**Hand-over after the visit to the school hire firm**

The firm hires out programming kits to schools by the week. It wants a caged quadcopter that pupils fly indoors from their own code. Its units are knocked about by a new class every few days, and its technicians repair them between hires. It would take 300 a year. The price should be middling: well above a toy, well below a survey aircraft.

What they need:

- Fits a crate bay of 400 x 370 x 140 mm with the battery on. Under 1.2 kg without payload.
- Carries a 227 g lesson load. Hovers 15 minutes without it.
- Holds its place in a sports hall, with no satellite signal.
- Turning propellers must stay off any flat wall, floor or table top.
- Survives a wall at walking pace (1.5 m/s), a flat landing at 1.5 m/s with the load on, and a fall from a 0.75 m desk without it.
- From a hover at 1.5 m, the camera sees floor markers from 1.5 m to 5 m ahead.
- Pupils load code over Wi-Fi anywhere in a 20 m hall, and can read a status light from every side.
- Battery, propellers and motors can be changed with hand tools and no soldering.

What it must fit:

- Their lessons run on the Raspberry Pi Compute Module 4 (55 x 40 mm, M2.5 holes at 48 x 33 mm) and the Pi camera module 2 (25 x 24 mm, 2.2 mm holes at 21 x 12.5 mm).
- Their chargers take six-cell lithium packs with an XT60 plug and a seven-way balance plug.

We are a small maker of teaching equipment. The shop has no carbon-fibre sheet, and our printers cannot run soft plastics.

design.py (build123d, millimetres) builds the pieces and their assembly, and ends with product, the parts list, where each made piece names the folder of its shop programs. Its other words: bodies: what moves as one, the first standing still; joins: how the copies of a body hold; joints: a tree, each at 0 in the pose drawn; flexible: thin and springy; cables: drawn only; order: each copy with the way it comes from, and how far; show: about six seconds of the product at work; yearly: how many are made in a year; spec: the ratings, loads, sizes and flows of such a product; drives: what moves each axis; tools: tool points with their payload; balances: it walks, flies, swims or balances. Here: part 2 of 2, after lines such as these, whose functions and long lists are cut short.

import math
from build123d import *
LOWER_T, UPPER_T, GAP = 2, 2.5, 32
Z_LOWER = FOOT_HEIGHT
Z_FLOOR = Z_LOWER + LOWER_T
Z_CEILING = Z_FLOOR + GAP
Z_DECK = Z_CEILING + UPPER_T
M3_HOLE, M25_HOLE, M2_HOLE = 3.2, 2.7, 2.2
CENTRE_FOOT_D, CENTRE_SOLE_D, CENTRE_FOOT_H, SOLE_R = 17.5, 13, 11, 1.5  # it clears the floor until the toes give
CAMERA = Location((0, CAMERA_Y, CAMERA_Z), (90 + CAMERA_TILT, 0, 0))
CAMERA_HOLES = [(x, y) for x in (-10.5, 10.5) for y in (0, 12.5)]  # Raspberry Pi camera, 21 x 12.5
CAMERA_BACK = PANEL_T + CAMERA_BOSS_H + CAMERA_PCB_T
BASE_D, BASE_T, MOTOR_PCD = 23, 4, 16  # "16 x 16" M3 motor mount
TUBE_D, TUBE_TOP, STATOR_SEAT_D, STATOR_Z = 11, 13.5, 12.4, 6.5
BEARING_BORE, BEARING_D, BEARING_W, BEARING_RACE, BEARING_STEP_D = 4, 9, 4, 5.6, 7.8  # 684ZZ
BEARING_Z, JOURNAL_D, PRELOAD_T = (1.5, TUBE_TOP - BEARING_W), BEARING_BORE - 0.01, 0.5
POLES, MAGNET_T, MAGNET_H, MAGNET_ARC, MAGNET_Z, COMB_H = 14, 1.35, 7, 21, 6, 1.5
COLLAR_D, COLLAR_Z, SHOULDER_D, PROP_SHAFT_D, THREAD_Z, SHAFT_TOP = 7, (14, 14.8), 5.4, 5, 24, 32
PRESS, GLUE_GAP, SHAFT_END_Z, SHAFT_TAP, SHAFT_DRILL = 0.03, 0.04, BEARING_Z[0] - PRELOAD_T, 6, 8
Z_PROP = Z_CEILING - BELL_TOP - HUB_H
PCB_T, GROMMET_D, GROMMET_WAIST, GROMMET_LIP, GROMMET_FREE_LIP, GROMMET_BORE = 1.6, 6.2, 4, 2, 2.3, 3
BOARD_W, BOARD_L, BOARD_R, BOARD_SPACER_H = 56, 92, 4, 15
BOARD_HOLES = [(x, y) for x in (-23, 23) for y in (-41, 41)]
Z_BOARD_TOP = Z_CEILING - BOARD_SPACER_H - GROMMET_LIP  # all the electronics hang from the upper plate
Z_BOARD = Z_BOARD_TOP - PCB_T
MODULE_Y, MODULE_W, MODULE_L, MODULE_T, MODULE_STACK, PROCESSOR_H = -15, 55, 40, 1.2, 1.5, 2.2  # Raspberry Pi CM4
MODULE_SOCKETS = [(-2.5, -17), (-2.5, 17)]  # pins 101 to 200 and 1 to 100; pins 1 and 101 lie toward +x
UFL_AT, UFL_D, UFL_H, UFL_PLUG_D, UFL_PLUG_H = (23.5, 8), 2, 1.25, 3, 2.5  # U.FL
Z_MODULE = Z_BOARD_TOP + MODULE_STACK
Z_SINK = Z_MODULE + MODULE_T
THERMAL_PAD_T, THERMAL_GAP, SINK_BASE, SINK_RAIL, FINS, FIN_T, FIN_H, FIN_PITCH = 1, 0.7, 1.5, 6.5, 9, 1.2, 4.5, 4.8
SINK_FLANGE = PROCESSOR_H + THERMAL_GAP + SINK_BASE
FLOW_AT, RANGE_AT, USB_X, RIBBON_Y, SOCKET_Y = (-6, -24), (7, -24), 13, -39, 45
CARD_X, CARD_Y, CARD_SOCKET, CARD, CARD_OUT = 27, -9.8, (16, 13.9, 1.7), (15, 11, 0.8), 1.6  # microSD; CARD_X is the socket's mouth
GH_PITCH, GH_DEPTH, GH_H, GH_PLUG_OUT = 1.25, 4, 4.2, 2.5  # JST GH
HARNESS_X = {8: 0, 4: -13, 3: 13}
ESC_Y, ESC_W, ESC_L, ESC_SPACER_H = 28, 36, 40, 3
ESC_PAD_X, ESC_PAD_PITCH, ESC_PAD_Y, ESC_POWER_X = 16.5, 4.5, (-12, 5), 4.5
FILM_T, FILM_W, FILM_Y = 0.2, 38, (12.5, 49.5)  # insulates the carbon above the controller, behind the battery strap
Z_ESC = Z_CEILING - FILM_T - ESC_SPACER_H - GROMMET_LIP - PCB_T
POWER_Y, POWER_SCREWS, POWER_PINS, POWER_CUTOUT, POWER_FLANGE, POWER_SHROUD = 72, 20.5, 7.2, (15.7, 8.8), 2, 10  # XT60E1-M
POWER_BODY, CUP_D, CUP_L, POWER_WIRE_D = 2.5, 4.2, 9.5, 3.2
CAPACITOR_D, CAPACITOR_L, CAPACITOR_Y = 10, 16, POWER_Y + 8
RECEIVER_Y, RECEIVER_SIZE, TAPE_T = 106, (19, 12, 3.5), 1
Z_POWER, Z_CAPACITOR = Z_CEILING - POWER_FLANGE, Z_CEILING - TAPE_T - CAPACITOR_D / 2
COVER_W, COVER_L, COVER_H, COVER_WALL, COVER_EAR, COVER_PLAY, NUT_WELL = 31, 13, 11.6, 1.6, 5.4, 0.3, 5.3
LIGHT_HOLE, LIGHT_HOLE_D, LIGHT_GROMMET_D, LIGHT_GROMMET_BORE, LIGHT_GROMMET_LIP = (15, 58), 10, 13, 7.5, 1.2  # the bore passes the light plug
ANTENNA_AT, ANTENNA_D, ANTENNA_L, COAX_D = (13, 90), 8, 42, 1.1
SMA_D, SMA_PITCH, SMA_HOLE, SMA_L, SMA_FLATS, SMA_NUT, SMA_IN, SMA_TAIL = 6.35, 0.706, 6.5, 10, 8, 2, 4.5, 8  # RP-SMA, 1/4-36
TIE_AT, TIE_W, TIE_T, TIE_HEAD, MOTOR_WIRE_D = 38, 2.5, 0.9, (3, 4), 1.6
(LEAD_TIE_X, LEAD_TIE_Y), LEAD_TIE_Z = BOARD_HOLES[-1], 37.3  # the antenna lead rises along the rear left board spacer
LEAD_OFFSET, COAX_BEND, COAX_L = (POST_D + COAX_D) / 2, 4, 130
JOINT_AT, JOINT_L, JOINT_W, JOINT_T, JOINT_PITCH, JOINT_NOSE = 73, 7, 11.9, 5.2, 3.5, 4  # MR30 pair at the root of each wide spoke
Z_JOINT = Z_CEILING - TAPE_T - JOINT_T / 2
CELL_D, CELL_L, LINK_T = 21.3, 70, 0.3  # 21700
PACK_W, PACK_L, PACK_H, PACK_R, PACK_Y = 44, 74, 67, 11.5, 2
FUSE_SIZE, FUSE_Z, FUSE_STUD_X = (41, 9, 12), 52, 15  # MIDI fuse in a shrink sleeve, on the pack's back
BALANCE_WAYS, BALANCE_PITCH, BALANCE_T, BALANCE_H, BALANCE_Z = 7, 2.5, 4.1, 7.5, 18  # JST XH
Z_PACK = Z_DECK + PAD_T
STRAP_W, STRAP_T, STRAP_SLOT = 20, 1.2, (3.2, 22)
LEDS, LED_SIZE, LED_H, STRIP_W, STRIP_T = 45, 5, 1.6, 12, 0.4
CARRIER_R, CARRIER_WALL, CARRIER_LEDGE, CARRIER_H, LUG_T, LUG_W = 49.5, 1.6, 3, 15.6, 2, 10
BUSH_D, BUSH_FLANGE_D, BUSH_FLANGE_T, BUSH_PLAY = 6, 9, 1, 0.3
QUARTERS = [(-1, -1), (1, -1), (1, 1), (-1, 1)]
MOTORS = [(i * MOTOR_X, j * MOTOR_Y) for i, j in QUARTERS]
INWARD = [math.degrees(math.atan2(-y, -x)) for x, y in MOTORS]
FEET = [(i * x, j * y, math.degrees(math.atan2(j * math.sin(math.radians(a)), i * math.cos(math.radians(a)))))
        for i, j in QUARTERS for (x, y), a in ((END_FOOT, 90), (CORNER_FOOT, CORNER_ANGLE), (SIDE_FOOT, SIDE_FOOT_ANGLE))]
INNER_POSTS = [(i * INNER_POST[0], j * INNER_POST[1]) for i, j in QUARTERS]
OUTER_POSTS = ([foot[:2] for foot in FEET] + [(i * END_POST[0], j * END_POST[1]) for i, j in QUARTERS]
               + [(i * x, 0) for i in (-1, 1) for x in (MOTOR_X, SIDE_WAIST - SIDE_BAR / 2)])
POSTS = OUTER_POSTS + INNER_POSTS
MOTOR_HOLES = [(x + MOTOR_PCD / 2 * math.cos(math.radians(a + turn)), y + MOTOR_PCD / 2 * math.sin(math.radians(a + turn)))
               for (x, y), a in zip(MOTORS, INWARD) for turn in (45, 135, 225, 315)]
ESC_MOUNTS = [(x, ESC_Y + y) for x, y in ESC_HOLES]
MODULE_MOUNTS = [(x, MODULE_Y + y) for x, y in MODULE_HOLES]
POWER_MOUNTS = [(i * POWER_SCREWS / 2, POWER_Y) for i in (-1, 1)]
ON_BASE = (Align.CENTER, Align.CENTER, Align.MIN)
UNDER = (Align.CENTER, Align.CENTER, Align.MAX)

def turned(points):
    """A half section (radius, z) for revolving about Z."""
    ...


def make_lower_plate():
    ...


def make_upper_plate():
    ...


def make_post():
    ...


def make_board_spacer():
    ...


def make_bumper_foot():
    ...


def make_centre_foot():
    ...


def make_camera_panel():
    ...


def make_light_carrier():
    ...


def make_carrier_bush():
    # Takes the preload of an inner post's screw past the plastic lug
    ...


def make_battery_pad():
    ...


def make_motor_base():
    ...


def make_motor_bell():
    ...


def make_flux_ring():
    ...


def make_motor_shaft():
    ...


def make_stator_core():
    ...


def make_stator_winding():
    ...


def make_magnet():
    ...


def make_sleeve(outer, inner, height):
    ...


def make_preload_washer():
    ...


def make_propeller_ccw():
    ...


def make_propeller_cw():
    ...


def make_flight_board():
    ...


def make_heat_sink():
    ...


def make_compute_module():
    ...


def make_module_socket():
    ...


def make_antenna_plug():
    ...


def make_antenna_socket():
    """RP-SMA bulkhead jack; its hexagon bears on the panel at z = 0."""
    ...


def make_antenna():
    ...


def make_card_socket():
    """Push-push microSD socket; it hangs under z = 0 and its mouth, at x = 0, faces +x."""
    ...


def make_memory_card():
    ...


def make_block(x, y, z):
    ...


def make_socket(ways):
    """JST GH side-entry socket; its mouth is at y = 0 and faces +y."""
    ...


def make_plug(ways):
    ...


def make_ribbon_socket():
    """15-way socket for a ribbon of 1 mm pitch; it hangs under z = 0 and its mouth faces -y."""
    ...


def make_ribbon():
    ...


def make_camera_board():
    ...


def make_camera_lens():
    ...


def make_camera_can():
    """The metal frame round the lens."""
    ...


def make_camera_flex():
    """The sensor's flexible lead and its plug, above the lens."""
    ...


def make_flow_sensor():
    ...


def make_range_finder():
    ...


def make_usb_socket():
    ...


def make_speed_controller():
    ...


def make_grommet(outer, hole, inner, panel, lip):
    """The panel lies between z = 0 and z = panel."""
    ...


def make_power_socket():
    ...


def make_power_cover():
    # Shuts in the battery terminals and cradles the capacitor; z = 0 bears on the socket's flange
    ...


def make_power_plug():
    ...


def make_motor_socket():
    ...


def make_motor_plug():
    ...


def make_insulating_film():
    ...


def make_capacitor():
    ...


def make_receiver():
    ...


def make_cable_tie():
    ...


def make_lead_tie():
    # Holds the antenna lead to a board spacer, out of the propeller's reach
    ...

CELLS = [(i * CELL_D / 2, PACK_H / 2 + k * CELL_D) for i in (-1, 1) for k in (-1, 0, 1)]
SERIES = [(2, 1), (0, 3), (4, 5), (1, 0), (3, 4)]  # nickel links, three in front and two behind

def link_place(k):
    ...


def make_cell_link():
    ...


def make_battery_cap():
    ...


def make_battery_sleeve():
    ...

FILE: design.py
def make_balance_plug():
    with BuildPart() as plug:
        Box(BALANCE_WAYS * BALANCE_PITCH + 2.3, BALANCE_T, BALANCE_H, align=(Align.CENTER, Align.MIN, Align.MIN))
        with Locations((0, BALANCE_T / 2, 0)), GridLocations(BALANCE_PITCH, 0, BALANCE_WAYS, 1):
            Box(1, 1, BALANCE_H - 2, align=ON_BASE, mode=Mode.SUBTRACT)
    return plug.part


def make_cell():
    with BuildPart() as cell:
        Cylinder(CELL_D / 2 - 0.1, CELL_L, rotation=(90, 0, 0))
    return cell.part


def make_strap():
    top, side = Z_PACK + PACK_H - Z_CEILING, PACK_W / 2
    with BuildSketch() as inside:
        Rectangle(PACK_W, top, align=(Align.CENTER, Align.MIN))
        fillet(inside.vertices().group_by(Axis.Y)[-1], PACK_R)
        fillet(inside.vertices().group_by(Axis.Y)[0], 0.9)
    with BuildSketch() as band:
        add(inside.sketch)
        offset(amount=STRAP_T)
        add(inside.sketch, mode=Mode.SUBTRACT)
    with BuildPart() as tail:  # the end, doubled back through the buckle
        x = side + STRAP_T
        with BuildSketch(Plane.XZ):
            Polygon((x, 18), (x + STRAP_T, 18), (x + STRAP_T, 36), (x + 5 + STRAP_T, 48), (x + 6 + STRAP_T, top), (x + 6, top), (x + 5, 48.3), (x, 36.3), align=None)
        extrude(amount=STRAP_W / 2, both=True)
        with BuildSketch(Plane.YZ):
            with Locations((0, top / 2)):
                SlotOverall(top - 1, STRAP_W - 2, rotation=90)
        extrude(amount=PACK_W, mode=Mode.INTERSECT)
    with BuildPart() as strap:
        with BuildSketch(Plane.XZ):
            add(band.sketch)
        extrude(amount=STRAP_W / 2, both=True)
        add(tail.part)
        with Locations((side + STRAP_T + 1, 0, 17)):  # buckle
            Box(3, STRAP_W + 4, 6)
    return strap.part


def make_led():
    with BuildPart() as led:
        with Locations((CARRIER_R + STRIP_T + LED_H, 0, STRIP_W / 2)):
            Box(LED_H + STRIP_T, LED_SIZE, LED_SIZE, align=(Align.MAX, Align.CENTER, Align.CENTER))
        Cylinder(CARRIER_R + STRIP_T, STRIP_W, align=ON_BASE, mode=Mode.SUBTRACT)
    return led.part


def make_button_screw(d, length):
    head, high, key = {2.5: (4.7, 1.4, 1.5), 3: (5.7, 1.65, 2)}[d]  # ISO 7380
    with BuildPart() as screw:
        with BuildSketch(Plane.XZ):
            with BuildLine():
                Polyline((0.4 * d, high), (0, high), (0, -length), (0.38 * d, -length), (d / 2, 0.12 * d - length), (d / 2, 0), (head / 2, 0), (head / 2, 0.25))
                RadiusArc((head / 2, 0.25), (0.4 * d, high), -d)
            make_face()
        revolve(axis=Axis.Z)
        with BuildSketch(Plane.XY.offset(high)):
            RegularPolygon(key / 2, 6, major_radius=False)
        extrude(amount=-0.6 * high, mode=Mode.SUBTRACT)
    return screw.part


def make_cap_screw(d, length):
    with BuildPart() as screw:  # ISO 4762
        Cylinder(0.95 * d, d, align=ON_BASE)
        Cylinder(d / 2, length, align=UNDER)
        with BuildSketch(Plane.XY.offset(d)):
            RegularPolygon(0.375 * d, 6, major_radius=False)
        extrude(amount=-d / 2, mode=Mode.SUBTRACT)
    return screw.part


def make_nut(d, flats, high, collar=0.0, flange=0.0):
    with BuildPart() as nut:
        with BuildSketch():
            RegularPolygon(flats / 2, 6, major_radius=False)
        extrude(amount=high)
        if collar:
            with Locations((0, 0, high)):
                Cone(0.47 * flats, 0.4 * flats, collar, align=ON_BASE)
        if flange:
            revolve(turned([(0, 0), (flange / 2, 0), (flange / 2, 0.8), (flats / 2 - 0.2, 1.8), (0, 1.8)]), Axis.Z)
        Hole(d / 2)
    return nut.part


# ---- Wiring but for the motor leads and the camera ribbon
def motor_leads(motor, k):
    """Phase k (-1, 0, 1) of a motor: under the wide spoke and through the tie to its plug, and from the socket to its pad on the speed controller."""
    (i, j), (x, y) = QUARTERS[motor], MOTORS[motor]
    along = Vector(-x, -y).normalized()
    across = Vector(-along.Y, along.X) * (i * j * k)
    lie, pad_z, close = Z_CEILING - MOTOR_WIRE_D / 2 - 0.1, Z_ESC + PCB_T + 0.3 + MOTOR_WIRE_D / 2, MOTOR_WIRE_D + 0.15
    *spoke, socket = [(Vector(x, y, z) + along * s + across * pitch, along) for s, z, pitch in (
        (11, Z_CEILING - 3.5, close), (26, lie, close), (TIE_AT, lie, close), (50, lie, close), (JOINT_AT - JOINT_L, Z_JOINT, JOINT_PITCH), (JOINT_AT + JOINT_L, Z_JOINT, JOINT_PITCH))]
    bay = [((i * (28.5 + 1.9 * k), level, lie - 1.5), AFT) for level in (-8, 3)] if j < 0 else []
    pad = ((i * ESC_PAD_X, ESC_Y + ESC_PAD_Y[j > 0] - j * k * ESC_PAD_PITCH, pad_z), (-i, 0, 0))
    return [wire(MOTOR_WIRE_D, "black", *spoke), wire(MOTOR_WIRE_D, "black", socket, *bay, pad)]


def wire(d, colour, *points):
    return {"d": d, "finish": colour + " rubber", "through": [["frame", list(at), list(way)] for at, way in points]}


def pin_x(ways, k):
    return HARNESS_X[ways] + (k - (ways - 1) / 2) * GH_PITCH


PLUG_Y, PLUG_Z = SOCKET_Y + GH_PLUG_OUT, Z_BOARD - GH_H / 2
ESC_PLUG_Y, ESC_PLUG_Z = ESC_Y + ESC_L / 2 + GH_PLUG_OUT, Z_ESC - GH_H / 2
AFT, FORE, UP, DOWN = (0, 1, 0), (0, -1, 0), (0, 0, 1), (0, 0, -1)
PACK_BACK, PLUG_TOP, BALANCE_TOP = PACK_Y + PACK_L / 2, Z_POWER + POWER_SHROUD + 9, Z_PACK + BALANCE_Z + BALANCE_H
HARNESS_LOOP_Y, COAX_X, COAX_Z = 61, LEAD_TIE_X - LEAD_OFFSET, 35
UFL_X, UFL_Y = UFL_AT[0], MODULE_Y + UFL_AT[1]


def names(piece, first, count=1):
    return [f"{piece}-{first + k}" for k in range(count)]


if __name__ == "__main__":
    post, foot, spacer, led, cell, tie = make_post(), make_bumper_foot(), make_board_spacer(), make_led(), make_cell(), make_cable_tie()
    grommet, motor_plug, motor_socket = make_grommet(GROMMET_D, GROMMET_WAIST, GROMMET_BORE, PCB_T, GROMMET_FREE_LIP), make_motor_plug(), make_motor_socket()
    base, bell, ring, shaft, magnet = make_motor_base(), make_motor_bell(), make_flux_ring(), make_motor_shaft(), make_magnet()
    core, winding, ccw, cw = make_stator_core(), make_stator_winding(), make_propeller_ccw(), make_propeller_cw()
    outer_race, inner_race = make_sleeve(BEARING_D, BEARING_RACE + 0.4, BEARING_W), make_sleeve(BEARING_RACE, BEARING_BORE, BEARING_W)
    m3 = {length: make_button_screw(3, length) for length in (6, 8, 10, 12, 16)}
    m25 = {length: make_button_screw(2.5, length) for length in (5, 12, 14)}
    m2_screw, m2_nut, m25_nut, m3_nut = make_cap_screw(2, 8), make_nut(2, 4, 1.6), make_nut(2.5, 5, 2), make_nut(3, 5.5, 2.4, 1.6)
    prop_nut, m25_locknut, module_socket = make_nut(5, 8, 4.8, 1.5, 11), make_nut(2.5, 5, 2, 0.75), make_module_socket()
    bush, card_socket, card = make_carrier_bush(), make_card_socket(), make_memory_card()
    esc_spacer, module_spacer = make_sleeve(6, M3_HOLE, ESC_SPACER_H), make_sleeve(5, M25_HOLE, MODULE_STACK)
    socket8, plug8, washer, link = make_socket(8), make_plug(8), make_preload_washer(), make_cell_link()
    FLIP = Rot(180, 0, 0)
    motors = [Location((x, y, Z_CEILING), a) * FLIP for (x, y), a in zip(MOTORS, INWARD)]
    joints = [Location((x, y, Z_JOINT), a) * Pos(JOINT_AT, 0, 0) for (x, y), a in zip(MOTORS, INWARD)]
    socket_tape = make_block(JOINT_L - 1, JOINT_W - 3, TAPE_T)
    esc_socket = Location((0, ESC_Y + ESC_L / 2, Z_ESC), (0, 180, 0))
    board_socket = {ways: Location((x, SOCKET_Y, Z_BOARD), (0, 180, 0)) for ways, x in HARNESS_X.items()}  # under the board, latches down
    cards = [Location((CARD_X, CARD_Y, Z_BOARD)), Location((-CARD_X, CARD_Y, Z_BOARD), 180)]
    assembly = Compound(children=[
        Location((0, 0, Z_CEILING)) * make_upper_plate(),  # Upper plate-1
        Location((0, 0, Z_LOWER)) * make_lower_plate(),  # Lower plate-1
        *[Location((x, y, Z_FLOOR)) * post for x, y in POSTS],  # Post
        *[Location((x, y, Z_DECK)) * m3[8] for x, y in OUTER_POSTS + BOARD_HOLES],  # Upper screw
        *[Location((x, y, Z_DECK)) * bush for x, y in INNER_POSTS],  # Carrier bush
        *[Location((x, y, Z_DECK + LUG_T + BUSH_FLANGE_T)) * m3[12] for x, y in INNER_POSTS],  # Carrier screw
        *[Location((x, y, Z_LOWER)) * FLIP * m3[8] for x, y in POSTS],  # Lower screw
        *[Location((x, y, Z_LOWER), a) * foot for x, y, a in FEET],  # Bumper foot
        Location((0, 0, Z_LOWER - CENTRE_FOOT_H)) * make_centre_foot(),  # Centre foot-1
        *[at * base for at in motors],  # Motor base
        *[at * core for at in motors],  # Stator core
        *[at * winding for at in motors],  # Stator winding
        *[at * Pos(0, 0, z) * outer_race for at in motors for z in BEARING_Z],  # Bearing outer ring
        *[at * Pos(0, 0, z) * inner_race for at in motors for z in BEARING_Z],  # Bearing inner ring
        *[at * Pos(0, 0, SHAFT_END_Z) * washer for at in motors],  # Preload washer
        *[at * shaft for at in motors],  # Motor shaft
        *[at * bell for at in motors],  # Motor bell
        *[at * ring for at in motors],  # Flux ring
        *[at * Rot(0, 0, 360 * k / POLES) * magnet for at in motors for k in range(POLES)],  # Magnet
        *[at * Pos(0, 0, SHAFT_END_Z) * FLIP * m25[5] for at in motors],  # Shaft screw
        *[Location((x, y, Z_DECK)) * m3[6] for x, y in MOTOR_HOLES],  # Motor screw
        *[Location((x, y, Z_PROP), 20) * ccw for x, y in MOTORS[::2]],  # Propeller CCW
        *[Location((x, y, Z_PROP), 50) * cw for x, y in MOTORS[1::2]],  # Propeller CW
        *[Location((x, y, Z_PROP)) * FLIP * prop_nut for x, y in MOTORS],  # Propeller nut
        *[Location((x, y, Z_CEILING), a) * Pos(TIE_AT, 0, 0) * tie for (x, y), a in zip(MOTORS, INWARD)],  # Cable tie
        *[at * motor_plug for at in joints],  # Motor plug
        *[at * motor_socket for at in joints],  # Motor socket
        *[at * Pos(JOINT_L / 2, 0, JOINT_T / 2) * socket_tape for at in joints],  # Socket tape
        Location((0, 0, 0)) * make_camera_panel(),  # Camera panel-1
        CAMERA * make_camera_board(),  # Camera board-1
        CAMERA * make_camera_lens(),  # Camera lens-1
        CAMERA * make_camera_can(),  # Camera can-1
        CAMERA * make_camera_flex(),  # Camera flex-1
        *[CAMERA * Pos(x, y, 0) * m2_screw for x, y in CAMERA_HOLES],  # Camera screw
        *[CAMERA * Pos(x, y, -CAMERA_BACK) * FLIP * m2_nut for x, y in CAMERA_HOLES],  # Camera nut
        Location((0, 0, 0)) * make_ribbon(),  # Camera ribbon-1
        *[Location((x, y, Z_CEILING - BOARD_SPACER_H)) * spacer for x, y in BOARD_HOLES],  # Board spacer
        *[Location((x, y, Z_BOARD)) * grommet for x, y in BOARD_HOLES],  # Grommet
        *[Location((x, y, Z_BOARD - GROMMET_LIP)) * FLIP * m3[12] for x, y in BOARD_HOLES],  # Board screw
        Location((0, 0, Z_BOARD)) * make_flight_board(),  # Flight board-1
        Location((0, RIBBON_Y, Z_BOARD)) * make_ribbon_socket(),  # Ribbon socket-1
        Location((*FLOW_AT, Z_BOARD)) * make_flow_sensor(),  # Flow sensor-1
        Location((*RANGE_AT, Z_BOARD)) * make_range_finder(),  # Range finder-1
        Location((USB_X, -BOARD_L / 2, Z_BOARD_TOP)) * make_usb_socket(),  # USB socket-1
        board_socket[8] * socket8,  # Harness socket-1
        board_socket[4] * make_socket(4),  # Receiver socket-1
        board_socket[3] * make_socket(3),  # Light socket-1
        board_socket[8] * plug8,  # Harness plug-1
        esc_socket * plug8,  # Harness plug-2
        board_socket[4] * make_plug(4),  # Receiver plug-1
        board_socket[3] * make_plug(3),  # Light plug-1
        *[at * card_socket for at in cards],  # Card socket
        *[at * card for at in cards],  # Memory card
        *[Location((x, MODULE_Y + y, Z_BOARD_TOP)) * module_socket for x, y in MODULE_SOCKETS],  # Module socket
        *[Location((x, y, Z_BOARD_TOP)) * module_spacer for x, y in MODULE_MOUNTS],  # Module spacer
        Location((0, MODULE_Y, Z_MODULE)) * make_compute_module(),  # Compute module-1
        Location((UFL_X, UFL_Y, Z_SINK)) * make_antenna_plug(),  # Antenna plug-1
        Location((*ANTENNA_AT, Z_CEILING)) * make_antenna_socket(),  # Antenna socket-1
        Location((*ANTENNA_AT, Z_DECK), 30) * make_nut(SMA_D, SMA_FLATS, SMA_NUT),  # Antenna nut-1
        Location((*ANTENNA_AT, Z_CEILING + SMA_L - SMA_IN)) * make_antenna(),  # Antenna-1
        Location((LEAD_TIE_X, LEAD_TIE_Y, LEAD_TIE_Z)) * make_lead_tie(),  # Lead tie-1
        Location((0, MODULE_Y, Z_SINK + PROCESSOR_H)) * make_block(15, 15, THERMAL_PAD_T),  # Thermal pad-1
        Location((0, MODULE_Y, Z_SINK)) * make_heat_sink(),  # Heat sink-1
        *[Location((x, y, Z_SINK + SINK_FLANGE)) * m25[12] for x, y in MODULE_MOUNTS],  # Module screw
        *[Location((x, y, Z_BOARD)) * FLIP * m25_nut for x, y in MODULE_MOUNTS],  # Module nut
        Location((0, ESC_Y, Z_ESC)) * make_speed_controller(),  # Speed controller-1
        esc_socket * socket8,  # Controller socket-1
        *[Location((x, y, Z_ESC)) * grommet for x, y in ESC_MOUNTS],  # Grommet
        Location((0, 0, Z_CEILING)) * make_insulating_film(),  # Insulating film-1
        *[Location((x, y, Z_CEILING - FILM_T - ESC_SPACER_H)) * esc_spacer for x, y in ESC_MOUNTS],  # Controller spacer
        *[Location((x, y, Z_DECK)) * m3[16] for x, y in ESC_MOUNTS],  # Controller screw
        *[Location((x, y, Z_ESC - GROMMET_LIP)) * FLIP * m3_nut for x, y in ESC_MOUNTS],  # Controller nut
        Location((0, POWER_Y, Z_POWER)) * make_power_socket(),  # Power socket-1
        Location((0, POWER_Y, Z_POWER)) * make_power_cover(),  # Power cover-1
        *[Location((x, y, Z_DECK)) * m25[14] for x, y in POWER_MOUNTS],  # Socket screw
        *[Location((x, y, Z_POWER - COVER_EAR)) * FLIP * Rot(0, 0, 30) * m25_locknut for x, y in POWER_MOUNTS],  # Socket nut
        Location((0, CAPACITOR_Y, Z_CAPACITOR)) * make_capacitor(),  # Capacitor-1
        Location((0, CAPACITOR_Y + CAPACITOR_L / 2, Z_CEILING - TAPE_T), 90) * socket_tape,  # Capacitor tape-1
        Location((0, RECEIVER_Y, Z_CEILING - TAPE_T)) * make_block(RECEIVER_SIZE[0] - 1, RECEIVER_SIZE[1] - 2, TAPE_T),  # Foam tape-1
        Location((0, RECEIVER_Y, Z_CEILING - TAPE_T)) * make_receiver(),  # Receiver-1
        Location((*LIGHT_HOLE, Z_CEILING)) * make_grommet(LIGHT_GROMMET_D, LIGHT_HOLE_D, LIGHT_GROMMET_BORE, UPPER_T, LIGHT_GROMMET_LIP),  # Wire grommet-1
        Location((0, 0, Z_DECK)) * make_light_carrier(),  # Light carrier-1
        Location((0, 0, Z_DECK + CARRIER_LEDGE)) * make_sleeve(2 * (CARRIER_R + STRIP_T), 2 * CARRIER_R + GLUE_GAP, STRIP_W),  # Light strip-1
        *[Location((0, 0, Z_DECK + CARRIER_LEDGE), 90 + 360 * (k + 0.5) / LEDS) * led for k in range(LEDS)],  # LED
        Location((0, PACK_Y, Z_DECK)) * make_battery_pad(),  # Battery pad-1
        Location((0, PACK_Y, Z_PACK)) * make_battery_sleeve(),  # Battery sleeve-1
        *[Location((x, PACK_Y, Z_PACK + z)) * cell for x, z in CELLS],  # Cell
        *[Location((0, PACK_Y, Z_PACK)) * link_place(k) * link for k in range(len(SERIES))],  # Cell link
        Location((0, PACK_Y, Z_PACK)) * make_battery_cap(),  # Battery cap-1
        Location((0, PACK_BACK, Z_PACK + BALANCE_Z)) * make_balance_plug(),  # Balance plug-1
        Location((0, PACK_BACK + FUSE_SIZE[1] / 2, Z_PACK + FUSE_Z)) * make_block(*FUSE_SIZE),  # Pack fuse-1
        Location((0, POWER_Y, Z_POWER + POWER_SHROUD)) * make_power_plug(),  # Power plug-1
        Location((0, PACK_Y, Z_CEILING)) * make_strap(),  # Battery strap-1
    ])

ROTORS = ["front right rotor", "front left rotor", "rear left rotor", "rear right rotor"]
PROPELLERS = ["Propeller CCW-1", "Propeller CW-1", "Propeller CCW-2", "Propeller CW-2"]
GREEN, BLUE, CARBON, TEAL = "#7ccf2e plastic", "#1c2fb4 paint", "#17161c plastic", "#1f93a8 plastic"
MOTOR = "brushless outrunner motor 2206, 1750 rpm/V, 25 V 30 A, 16 x 16 mount, M5 shaft, balanced"
PROPELLER = "three-blade propeller 5 x 3.5 inch, bore 5, balanced"
PIGTAIL = f"antenna lead, U.FL to RP-SMA bulkhead jack with nut, {COAX_L} long"
PACK = "lithium-ion battery pack 6S1P 21700, 21.6 V 4.2 Ah 45 A, with MIDI fuse 60 A"
STRIP = "addressable LED strip WS2812B, 45 pixels at 144/m, 5 V, dimmed to 5 W"
CAMERA_UNIT = "Raspberry Pi camera module 2, 8 MP, 3.3 V 0.8 W"
CONTROLLER = "four-channel brushless speed controller 45 A, 25 V, 20 x 20"


def put(copies, way=None, travel=None, **more):
    step = {"put": copies if isinstance(copies, list) else [copies], **more}
    return {**step, "from": list(way), "travel": travel} if way else step


def stator_parts(k):
    return [f"Motor base-{k + 1}", f"Stator core-{k + 1}", f"Stator winding-{k + 1}", *names("Bearing outer ring", 2 * k + 1, 2)]


def rotor_parts(k):
    return [f"Motor shaft-{k + 1}", f"Motor bell-{k + 1}", f"Flux ring-{k + 1}", f"Shaft screw-{k + 1}", f"Preload washer-{k + 1}",
            *names("Bearing inner ring", 2 * k + 1, 2), *names("Magnet", k * POLES + 1, POLES)]


def thread(male, d, pitch, start, end, at=(0, 0)):
    return {"male": male, "d": d, "pitch": pitch, "from": [*at, start], "to": [*at, end]}


LENS_WAY = list(Plane(CAMERA).z_dir)
BEHIND_LENS = [-v for v in LENS_WAY]
OUTWARD = [[math.cos(math.radians(a)), math.sin(math.radians(a)), 0] for _, _, a in FEET]
UNDER_BOARD = ["Ribbon socket-1", "Flow sensor-1", "Range finder-1", "Harness socket-1", "Receiver socket-1", "Light socket-1", "Card socket-1", "Card socket-2"]
ON_BOARD = ["USB socket-1", "Module socket-1", "Module socket-2"]

product = {
    "name": "Caged educational quadcopter",
    "yearly": 300,
    "pieces": {
        "Upper plate": {"folder": "upper_plate", "material": "carbon fibre", "finish": CARBON},
        "Lower plate": {"folder": "lower_plate", "material": "carbon fibre", "finish": CARBON},
        "Post": {"folder": "post", "material": "aluminium 6061-T6", "finish": "#1b1a20 anodised aluminium"},
        "Board spacer": {"folder": "board_spacer", "material": "aluminium 6061-T6", "finish": "#1b1a20 anodised aluminium"},
        "Bumper foot": {"folder": "bumper_foot", "material": "TPU", "finish": GREEN},
        "Centre foot": {"folder": "centre_foot", "material": "TPU", "finish": GREEN},
        "Camera panel": {"folder": "camera_panel", "material": "PETG", "finish": GREEN},
        "Light carrier": {"folder": "light_carrier", "material": "PETG", "finish": "black plastic"},
        "Battery pad": {"folder": "battery_pad", "material": "rubber EPDM", "finish": "black rubber"},
        "Carrier bush": {"folder": "carrier_bush", "material": "aluminium 6061-T6", "finish": "#1b1a20 anodised aluminium"},
        "Power cover": {"folder": "power_cover", "material": "PETG", "finish": "black plastic"},
        "Flight board": {"folder": "flight_board", "material": "FR4", "finish": "black plastic"},
        "Heat sink": {"folder": "heat_sink", "material": "aluminium 6063-T6", "finish": "#1b1a20 anodised aluminium"},
        "Motor base": {"bought": MOTOR, "material": "aluminium", "finish": "#1c2fb4 anodised aluminium", "grams": 3.7,
                       "threads": [thread(False, 3, 0.5, 0, BASE_T, (i * MOTOR_PCD / math.sqrt(8), j * MOTOR_PCD / math.sqrt(8))) for i, j in QUARTERS]},
        "Stator core": {"bought": MOTOR, "material": "steel", "finish": "dark grey paint", "grams": 6.5},
        "Stator winding": {"bought": MOTOR, "material": "copper", "finish": "copper", "grams": 5},
        "Motor bell": {"bought": MOTOR, "material": "aluminium", "finish": "#1c2fb4 anodised aluminium", "grams": 2.9},
        "Flux ring": {"bought": MOTOR, "material": "steel", "finish": BLUE, "grams": 5.2},
        "Magnet": {"bought": MOTOR, "material": "steel", "finish": "nickel", "grams": 0.3},
        "Motor shaft": {"bought": MOTOR, "material": "stainless steel", "finish": "stainless steel", "grams": 3.9,
                        "threads": [thread(True, PROP_SHAFT_D, 0.8, SHAFT_TOP, THREAD_Z), thread(False, 2.5, 0.45, SHAFT_END_Z, SHAFT_END_Z + SHAFT_TAP)]},
        "Shaft screw": {"bought": MOTOR, "material": "steel", "finish": "blackened steel", "grams": 0.3, "threads": [thread(True, 2.5, 0.45, 0, -5)]},
        "Preload washer": {"bought": MOTOR, "material": "steel", "finish": "blackened steel", "grams": 0.02},
        "Bearing outer ring": {"bought": MOTOR, "material": "steel", "finish": "steel", "grams": 0.7},
        "Bearing inner ring": {"bought": MOTOR, "material": "steel", "finish": "steel", "grams": 0.3},
        "Propeller CCW": {"bought": PROPELLER + ", anticlockwise", "material": "PC", "finish": TEAL, "grams": 4},
        "Propeller CW": {"bought": PROPELLER + ", clockwise", "material": "PC", "finish": TEAL, "grams": 4},
        "Propeller nut": {"bought": "aluminium flange locknut M5 with nylon insert", "material": "aluminium", "finish": "#1c2fb4 anodised aluminium", "grams": 0.7,
                          "threads": [thread(False, PROP_SHAFT_D, 0.8, 0, 6.3)]},
        "Upper screw": {"bought": "ISO7380 M3x8", "finish": "blackened steel"},
        "Lower screw": {"bought": "ISO7380 M3x8", "finish": "blackened steel"},
        "Carrier screw": {"bought": "ISO7380 M3x12", "finish": "blackened steel"},
        "Motor screw": {"bought": "ISO7380 M3x6", "finish": "blackened steel"},
        "Board screw": {"bought": "ISO7380 M3x12", "finish": "blackened steel"},
        "Controller screw": {"bought": "ISO7380 M3x16", "finish": "blackened steel"},
        "Socket screw": {"bought": "ISO7380 M2.5x14"},
        "Module screw": {"bought": "ISO7380 M2.5x12"},
        "Camera screw": {"bought": "ISO4762 M2x8", "finish": "blackened steel"},
        "Controller nut": {"bought": "ISO10511 M3"},
        "Module nut": {"bought": "ISO4032 M2.5"},
        "Socket nut": {"bought": "ISO10511 M2.5"},
        "Camera nut": {"bought": "ISO4032 M2"},
        "Grommet": {"bought": "silicone damping grommet M3 for a 4 mm hole", "material": "silicone", "finish": "black rubber", "grams": 0.1},
        "Wire grommet": {"bought": "rubber grommet, bore 7.5, for a 10 mm hole in a 2.5 mm panel", "material": "rubber", "finish": "black rubber", "grams": 0.35},
        "Insulating film": {"bought": "self-adhesive polyester film 0.2 mm, cut 38 x 37 with four 3.2 mm holes", "material": "PET", "finish": "black plastic", "grams": 0.4},
        "Controller spacer": {"bought": "nylon spacer 6 x 3.2 x 3", "material": "PA6", "finish": "black plastic", "grams": 0.1},
        "Module spacer": {"bought": "nylon spacer 5 x 2.7 x 1.5", "material": "PA6", "finish": "white plastic", "grams": 0.03},
        "Cable tie": {"bought": "cable tie 2.5 x 100", "material": "PA6", "finish": "black plastic", "grams": 0.15, "flexible": True},
        "Lead tie": {"bought": "cable tie 2.5 x 100", "material": "PA6", "finish": "black plastic", "grams": 0.15, "flexible": True},
        "Camera board": {"bought": CAMERA_UNIT, "material": "FR4", "finish": "#14532d plastic", "grams": 2.1},
        "Camera lens": {"bought": CAMERA_UNIT, "material": "PC", "finish": "black plastic", "grams": 0.5},
        "Camera can": {"bought": CAMERA_UNIT, "material": "steel", "finish": "nickel", "grams": 0.3},
        "Camera flex": {"bought": CAMERA_UNIT, "material": "PET", "finish": "dark grey plastic", "grams": 0.1},
        "Camera ribbon": {"bought": "flat flexible cable, 15 copper conductors at 1 mm", "material": "copper", "finish": "#c9743a plastic", "grams": 0.7, "flexible": True},
        "Ribbon socket": {"bought": "FFC socket, 15 ways at 1 mm", "material": "PA6", "finish": "white plastic", "grams": 0.5},
        "Flow sensor": {"bought": "optical-flow sensor PAW3902 with lens, 42 degrees", "material": "PC", "finish": "black plastic", "grams": 0.2},
        "Range finder": {"bought": "time-of-flight sensor AFBR-S50LV85D, 850 nm, 5 V", "material": "PC", "finish": "grey plastic", "grams": 0.8},
        "USB socket": {"bought": "USB-C receptacle, 16 pins", "material": "stainless steel", "finish": "stainless steel", "grams": 0.8},
        "Harness socket": {"bought": "JST GH socket SM08B", "material": "PA6", "finish": "white plastic", "grams": 0.3},
        "Receiver socket": {"bought": "JST GH socket SM04B", "material": "PA6", "finish": "white plastic", "grams": 0.2},
        "Light socket": {"bought": "JST GH socket SM03B", "material": "PA6", "finish": "white plastic", "grams": 0.15},
        "Harness plug": {"bought": "JST GH plug GHR-08V", "material": "PA6", "finish": "white plastic", "grams": 0.2},
        "Receiver plug": {"bought": "JST GH plug GHR-04V", "material": "PA6", "finish": "white plastic", "grams": 0.1},
        "Light plug": {"bought": "JST GH plug GHR-03V", "material": "PA6", "finish": "white plastic", "grams": 0.1},
        "Module socket": {"bought": "board-to-board socket DF40C-100DS-0.4V", "material": "PA6", "finish": "black plastic", "grams": 0.15},
        "Compute module": {"bought": "Raspberry Pi Compute Module 4 Lite with Wi-Fi, 5 V 5 W", "material": "FR4", "finish": "#14532d plastic", "grams": 12},
        "Card socket": {"bought": "microSD socket DM3AT-SF-PEJM5, push-push", "material": "stainless steel", "finish": "stainless steel", "grams": 0.5},
        "Memory card": {"bought": "microSD card 32 GB", "material": "PC", "finish": "black plastic", "grams": 0.25},
        "Antenna plug": {"bought": PIGTAIL, "material": "brass", "finish": "brass", "grams": 0.1},
        "Antenna socket": {"bought": PIGTAIL, "material": "brass", "finish": "brass", "grams": 2.5, "threads": [thread(True, SMA_D, SMA_PITCH, SMA_L, 0)]},
        "Antenna nut": {"bought": "panel nut 1/4-36 for an RP-SMA jack", "material": "brass", "finish": "brass", "grams": 0.4, "threads": [thread(False, SMA_D, SMA_PITCH, 0, SMA_NUT)]},
        "Antenna": {"bought": "stub antenna 2.4 and 5 GHz, RP-SMA", "material": "ABS", "finish": "black plastic", "grams": 3.5, "threads": [thread(False, SMA_D, SMA_PITCH, 0, SMA_IN)]},
        "Thermal pad": {"bought": "self-adhesive thermal pad 15 x 15 x 1", "material": "silicone", "finish": "grey rubber", "grams": 0.3},
        "Speed controller": {"bought": CONTROLLER, "material": "FR4", "finish": "black plastic", "grams": 13},
        "Controller socket": {"bought": CONTROLLER, "material": "PA6", "finish": "white plastic", "grams": 0.3},
        "Power socket": {"bought": "panel connector XT60E1-M, 60 A", "material": "PA6", "finish": "yellow plastic", "grams": 5},
        "Power plug": {"bought": "connector XT60H-F, 60 A", "material": "PA6", "finish": "yellow plastic", "grams": 4},
        "Motor plug": {"bought": "three-pole connector MR30-M, 15 A, 30 A at the peak", "material": "PA6", "finish": "black plastic", "grams": 0.9},
        "Motor socket": {"bought": "three-pole connector MR30-F, 15 A, 30 A at the peak", "material": "PA6", "finish": "black plastic", "grams": 0.9},

        "Socket tape": {"bought": "double-sided foam tape 1 mm, 6 x 9", "material": "foam", "finish": "grey rubber", "grams": 0.02},
        "Capacitor": {"bought": "low-ESR capacitor 470 uF 35 V, 10 x 16", "material": "aluminium", "finish": "black plastic", "grams": 2},
        "Capacitor tape": {"bought": "double-sided foam tape 1 mm, 6 x 9", "material": "foam", "finish": "grey rubber", "grams": 0.02},
        "Foam tape": {"bought": "double-sided foam tape 1 mm", "material": "foam", "finish": "grey rubber", "grams": 0.1},
        "Receiver": {"bought": "radio receiver 2.4 GHz with whip antenna, 5 V 0.3 W", "material": "FR4", "finish": "black plastic", "grams": 1.8},
        "Light strip": {"bought": STRIP, "material": "PET", "finish": "black plastic", "grams": 2.5, "flexible": True},
        "LED": {"bought": STRIP, "material": "PC", "finish": "white plastic", "grams": 0.1},
        "Battery sleeve": {"bought": PACK, "material": "PVC", "finish": "#23243a plastic", "grams": 14},
        "Battery cap": {"bought": PACK, "material": "PVC", "finish": "#23243a plastic", "grams": 4},
        "Balance plug": {"bought": PACK, "material": "PA6", "finish": "white plastic", "grams": 0.6},
        "Pack fuse": {"bought": PACK, "material": "PA6", "finish": "black plastic", "grams": 8},
        "Cell link": {"bought": PACK, "material": "steel", "finish": "nickel", "grams": 0.6},
        "Cell": {"bought": PACK, "material": "steel", "finish": "grey plastic", "grams": 67},
        "Battery strap": {"bought": "hook-and-loop battery strap 20 x 300 with buckle", "material": "fabric", "finish": "black fabric", "grams": 6, "flexible": True},
    },
    "bodies": {"frame": ["Upper plate-1"], **{rotor: [*rotor_parts(k), PROPELLERS[k], f"Propeller nut-{k + 1}"] for k, rotor in enumerate(ROTORS)}},
    "joins": [
        *[[f"Bumper foot-{k + 1}", f"Post-{k + 1}", "press"] for k in range(len(FEET))], ["Centre foot-1", "Lower plate-1", "snap"],
        *[["Camera panel-1", post, "press"] for post in names("Post", len(FEET) + 1, 2)],
        *[[f"Cable tie-{k}", "Upper plate-1", "tie"] for k in range(1, 5)], ["Lead tie-1", "Board spacer-4", "tie"],
        *[[part, "Flight board-1", "solder"] for part in UNDER_BOARD + ON_BOARD],
        ["Harness plug-1", "Harness socket-1", "press"], ["Harness plug-2", "Controller socket-1", "press"],
        ["Receiver plug-1", "Receiver socket-1", "press"], ["Light plug-1", "Light socket-1", "press"], ["Power plug-1", "Power socket-1", "press"],
        *[[f"Motor plug-{k}", f"Motor socket-{k}", "press"] for k in range(1, 5)],
        ["Memory card-1", "Card socket-1", "press"], ["Memory card-2", "Card socket-2", "press"], ["Antenna plug-1", "Compute module-1", "press"],
        ["Camera ribbon-1", "Camera board-1", "press"], ["Camera ribbon-1", "Ribbon socket-1", "press"],
        ["Capacitor-1", "Power socket-1", "solder"], *[[led, "Light strip-1", "solder"] for led in names("LED", 1, LEDS)],
        *[[cell, "Battery sleeve-1", "glue"] for cell in names("Cell", 1, 6)], ["Battery cap-1", "Battery sleeve-1", "glue"], ["Pack fuse-1", "Battery cap-1", "glue"],
        *[[f"Cell link-{k + 1}", f"Cell-{n + 1}", "weld"] for k, pair in enumerate(SERIES) for n in pair],
        *[[f"Socket tape-{k}", other, "glue"] for k in range(1, 5) for other in ("Upper plate-1", f"Motor socket-{k}")],
        ["Capacitor tape-1", "Upper plate-1", "glue"], ["Capacitor-1", "Capacitor tape-1", "glue"],
        ["Insulating film-1", "Upper plate-1", "glue"], ["Thermal pad-1", "Compute module-1", "glue"], ["Foam tape-1", "Upper plate-1", "glue"], ["Receiver-1", "Foam tape-1", "glue"],
        ["Light strip-1", "Light carrier-1", "glue"], ["Battery pad-1", "Upper plate-1", "glue"],
        # The strap is drawn tight through its buckle and closed by hook and loop
        ["Battery strap-1", "Battery sleeve-1", "tie"], ["Battery strap-1", "Upper plate-1", "tie"],
    ],
    "joints": [{"name": rotor, "type": "hinge", "on": "frame", "moves": rotor, "at": [x, y, Z_CEILING - TUBE_TOP / 2], "axis": [0, 0, 1]} for rotor, (x, y) in zip(ROTORS, MOTORS)],
    # 1750 rpm/V is 0.0055 N m/A: 15 A for good and 28 A at the peak. A propeller lifts 3.1 N at 16,300 rpm and 0.034 N m, which hovers
    # with the payload, and 9.3 N at 28,000 rpm and 0.10 N m; all four together are held to the pack's 45 A, which gives 2.1 times the loaded weight
    "drives": [{"joint": rotor, "by": [f"Stator core-{k + 1}", f"Magnet-{k * POLES + 1}"], "rated": 0.08, "peak": 0.15, "speed": 168000} for k, rotor in enumerate(ROTORS)],
    # The payload rides on top of the pack, over the rotors' centre and clear of the feet and the downward sensors; its own two straps go through the deck's outer slots
    "tools": [{"on": "Battery sleeve-1", "at": [0, PACK_Y, Z_PACK + PACK_H + STRAP_T], "payload_kg": 0.227}],
    "balances": True,
    # Rails
    #   battery, 21.6 V (25.2 full), 45 A: pack, 60 A fuse, 12 AWG leads, XT60, paired 14 AWG leads, speed controller; under 1 A of it by the harness to the flight board's 1.25 A fuse and surge diode
    #   computer 5 V, 4 A: synchronous step-down converter; compute module with its card and the camera 1.5 A, LEDs behind a switch that limits them to 0.95 A
    #   autopilot 5 V, 2 A: a step-down converter of its own or USB, each through a diode; receiver, range finder and the 3.3 V regulator, 0.45 A in all
    #   3.3 V, 0.35 A: autopilot, its card, inertial sensors, barometer, compass, and the 1.9 V regulator of the flow sensor
    # Loads
    #   four motors: one 45 A channel each, three 20 AWG leads through an MR30 pair under the wide spoke; no brakes, no encoders (back-EMF)
    #   speed controller: eight-wire harness (battery, ground, current, telemetry, four DShot signals)
    #   receiver: four wires to a serial port; LED ring: three wires; camera: 15-way ribbon; flow sensor and range finder: on the board's SPI
    #   Wi-Fi: the module is set to its U.FL socket, and a coaxial lead runs to the antenna above the deck
    #   the pack has no cut-out, which would drop the aircraft: the autopilot limits the current and lands on low voltage, and an outside charger balances the cells by the seven-way plug
    #   stop: the transmitter's kill switch ends the DShot signals; pulling the XT60 plug cuts all power
    "cables": [
        *[lead for motor in range(4) for k in (-1, 0, 1) for lead in motor_leads(motor, k)],
        *[wire(3.8, colour, (start, AFT), ((i * POWER_PINS / 2, POWER_Y, PLUG_TOP + 6), DOWN), ((i * POWER_PINS / 2, POWER_Y, PLUG_TOP), DOWN))
          for i, colour, start in ((1, "red", (FUSE_STUD_X, PACK_BACK + FUSE_SIZE[1], Z_PACK + FUSE_Z + FUSE_SIZE[2] / 2)), (-1, "black", (-POWER_PINS / 2, PACK_BACK, Z_PACK + 48)))],
        *[wire(1.2, colour, ((x, PACK_BACK, BALANCE_TOP + 12), AFT), ((x, PACK_BACK + 5, BALANCE_TOP + 7), DOWN), ((x, PACK_BACK + BALANCE_T / 2, BALANCE_TOP), DOWN))
          for k, colour in enumerate(["black"] * (BALANCE_WAYS - 1) + ["red"]) for x in [(k - BALANCE_WAYS // 2) * BALANCE_PITCH]],
        *[wire(POWER_WIRE_D, colour, ((i * POWER_PINS / 2, POWER_Y - CUP_D / 2, Z_CAPACITOR), FORE), ((i * POWER_PINS / 2, POWER_Y - COVER_L / 2, Z_CAPACITOR), FORE),
               ((i * ESC_POWER_X, ESC_Y + ESC_L / 2 - 2, Z_ESC + PCB_T + 1.9), FORE)) for i, colour in ((1, "red"), (-1, "black"))],
        *[wire(0.8, colour, ((x, PLUG_Y, PLUG_Z), AFT), ((x, HARNESS_LOOP_Y - 6, PLUG_Z), AFT), ((x, HARNESS_LOOP_Y, (PLUG_Z + ESC_PLUG_Z) / 2), UP),
               ((x, HARNESS_LOOP_Y - 6, ESC_PLUG_Z), FORE), ((x, ESC_PLUG_Y, ESC_PLUG_Z), FORE))
          for k, colour in enumerate(["red", "black", "yellow", "green", "white", "white", "white", "white"]) for x in [pin_x(8, k)]],
        *[wire(0.8, colour, ((pin_x(4, k), PLUG_Y, PLUG_Z), AFT), ((pin_x(4, k), POWER_Y + COVER_L / 2, PLUG_Z + 4), (0, 1, 0.3)),
               ((-RECEIVER_SIZE[0] / 2, RECEIVER_Y - (k - 1.5) * GH_PITCH, Z_CEILING - TAPE_T - RECEIVER_SIZE[2] / 2), (1, 0, 0)))
          for k, colour in enumerate(["red", "white", "yellow", "black"])],
        *[wire(0.8, colour, ((pin_x(3, k), PLUG_Y, PLUG_Z), AFT), ((LIGHT_HOLE[0] + k - 1, LIGHT_HOLE[1], Z_CEILING - 6), UP), ((LIGHT_HOLE[0] + k - 1, LIGHT_HOLE[1], Z_DECK + LIGHT_GROMMET_LIP + 0.5), UP),
               ((8, LIGHT_HOLE[1], Z_DECK + CARRIER_LEDGE + 4 + 2.5 * k), (-1, 0, 0)), ((0, CARRIER_R + STRIP_T, Z_DECK + CARRIER_LEDGE + 4 + 2.5 * k), FORE))
          for k, colour in enumerate(["red", "green", "black"])],
        wire(COAX_D, "grey", ((UFL_X, UFL_Y - UFL_PLUG_D / 2, Z_SINK + UFL_PLUG_H - COAX_D / 2), FORE), ((UFL_X, UFL_Y - 7, Z_SINK + 6), UP), ((UFL_X, UFL_Y - 3, Z_SINK + 10), AFT),
             ((UFL_X, MODULE_Y + MODULE_L / 2, Z_SINK + 7), (0, 1, -0.3)), ((COAX_X, ESC_Y - 5, COAX_Z), AFT),
             ((COAX_X, LEAD_TIE_Y - COAX_BEND, LEAD_TIE_Z - TIE_W / 2 - COAX_BEND), AFT), *[((COAX_X, LEAD_TIE_Y, LEAD_TIE_Z + k * TIE_W / 2), UP) for k in (-1, 1)],
             ((COAX_X, LEAD_TIE_Y + COAX_BEND, LEAD_TIE_Z + TIE_W / 2 + COAX_BEND), AFT),
             ((COAX_X, POWER_Y + COVER_L / 2, COAX_Z - 4), AFT), ((*ANTENNA_AT, Z_CEILING - SMA_TAIL), UP)),
    ],
    "order": [
        put("Upper plate-1"),
        *[put(stator_parts(k) + rotor_parts(k), DOWN, 10) for k in range(4)],
        put(names("Motor screw", 1, 16), UP, 10),
        put("Insulating film-1", DOWN, 5), put(names("Controller screw", 1, 4), UP, 20), put(names("Controller spacer", 1, 4), DOWN, 20),
        put([*names("Socket tape", 1, 4), "Capacitor tape-1", "Foam tape-1"], DOWN, 5),
        # Controller, power socket, capacitor and motor sockets are soldered into one loom on the bench, and all go in from below
        {"group": "controller", "steps": [put(["Speed controller-1", "Controller socket-1"]), put(names("Grommet", 5, 4), UP, 8), put("Harness plug-2", AFT, 6)]},
        {"group": "inlet", "steps": [put("Power socket-1"), put("Capacitor-1", AFT, 6)]},
        put(["@controller", "@inlet", *names("Motor socket", 1, 4)], DOWN, 20), put(names("Controller nut", 1, 4), DOWN, 10),
        put("Power cover-1", DOWN, 15), put(names("Socket screw", 1, 2), UP, 20), put(names("Socket nut", 1, 2), DOWN, 10),
        *[put(f"Motor plug-{k + 1}", Vector(x, y).normalized(), 6) for k, (x, y) in enumerate(MOTORS)],
        put(names("Cable tie", 1, 4), in_place="tied"), put("Wire grommet-1", UP, 6), put("Receiver-1", DOWN, 10),
        put(names("Post", 1, len(POSTS)) + names("Board spacer", 1, 4), DOWN, 10), put(names("Upper screw", 1, len(OUTER_POSTS + BOARD_HOLES)), UP, 12),
        {"group": "light ring", "steps": [put("Light carrier-1"), put(["Light strip-1", *names("LED", 1, LEDS)], UP, 15)]},
        put("@light ring", UP, 15), put(names("Carrier bush", 1, 4), UP, 20), put(names("Carrier screw", 1, 4), UP, 25), put("Battery pad-1", UP, 20),
        {"group": "camera", "steps": [put("Camera panel-1"), put(["Camera board-1", "Camera lens-1", "Camera can-1", "Camera flex-1"], BEHIND_LENS, 15),
                                      put(names("Camera screw", 1, 4), LENS_WAY, 12), put(names("Camera nut", 1, 4), BEHIND_LENS, 8)]},
        put("@camera", DOWN, 40),
        {"group": "avionics", "steps": [
            put("Flight board-1"), put(UNDER_BOARD, DOWN, 10), put(ON_BOARD, UP, 10), put(names("Grommet", 1, 4), UP, 8),
            put(names("Module spacer", 1, 4), UP, 6), put("Compute module-1", UP, 8), put("Thermal pad-1", UP, 5), put("Heat sink-1", UP, 10),
            put(names("Module screw", 1, 4), UP, 20), put(names("Module nut", 1, 4), DOWN, 10), put("Antenna plug-1", UP, 10)]},
        put("@avionics", DOWN, 30), put(names("Board screw", 1, 4), DOWN, 20),
        put("Antenna socket-1", DOWN, 12), put("Antenna nut-1", UP, 10), put("Antenna-1", UP, 8),
        # The antenna lead is drawn forward as it is tied, so that its slack lies in the loop at the module
        put("Lead tie-1", in_place="tied"),
        # Every lead is plugged while the cage is open; none runs to the lower plate
        put(["Harness plug-1", "Receiver plug-1", "Light plug-1"], AFT, 6), put("Camera ribbon-1", in_place="threaded"),
        {"group": "underside", "steps": [put("Lower plate-1"), *[put(f"Bumper foot-{k + 1}", way, 12) for k, way in enumerate(OUTWARD)], put("Centre foot-1", DOWN, 10)]},
        put("@underside", DOWN, 45), put(names("Lower screw", 1, len(POSTS)), DOWN, 22),
        put("Memory card-1", (1, 0, 0), 16), put("Memory card-2", (-1, 0, 0), 16),
        put(PROPELLERS, DOWN, 35), put(names("Propeller nut", 1, 4), DOWN, 25),
        # The pack arrives finished; these are its own maker's steps
        {"group": "battery", "steps": [
            {"group": "cells", "steps": [put("Cell-1"), *[put(cell, AFT, 75) for cell in names("Cell", 2, 5)], put(names("Cell link", 1, 3), FORE, 5), put(names("Cell link", 4, 2), AFT, 5)]},
            put("@cells"), put("Battery sleeve-1", FORE, 80), put("Battery cap-1", AFT, 5), put("Balance plug-1", AFT, 5), put("Pack fuse-1", AFT, 5)]},
        put("@battery", UP, 25), put("Battery strap-1", in_place="wound"), put("Power plug-1", UP, 12),
    ],
    "show": [{"light": True, "seconds": 0.5},
             *[{"move": {rotor: 360 * turns * (-1) ** k for k, (rotor, turns) in enumerate(zip(ROTORS, total))}, "seconds": seconds, "steady": True}
               for total, seconds in (((1, 1, 1, 1), 1), ((5, 5, 5, 5), 1.5), ((9, 7, 9, 7), 1.2), ((11, 9, 13, 11), 1.2), ((12, 10, 14, 12), 1))]],
    "spec": {"grams": 985, "size": [362, 329, 120], "volts": 21.6, "watts": 245, "run_hours": 0.25},
}
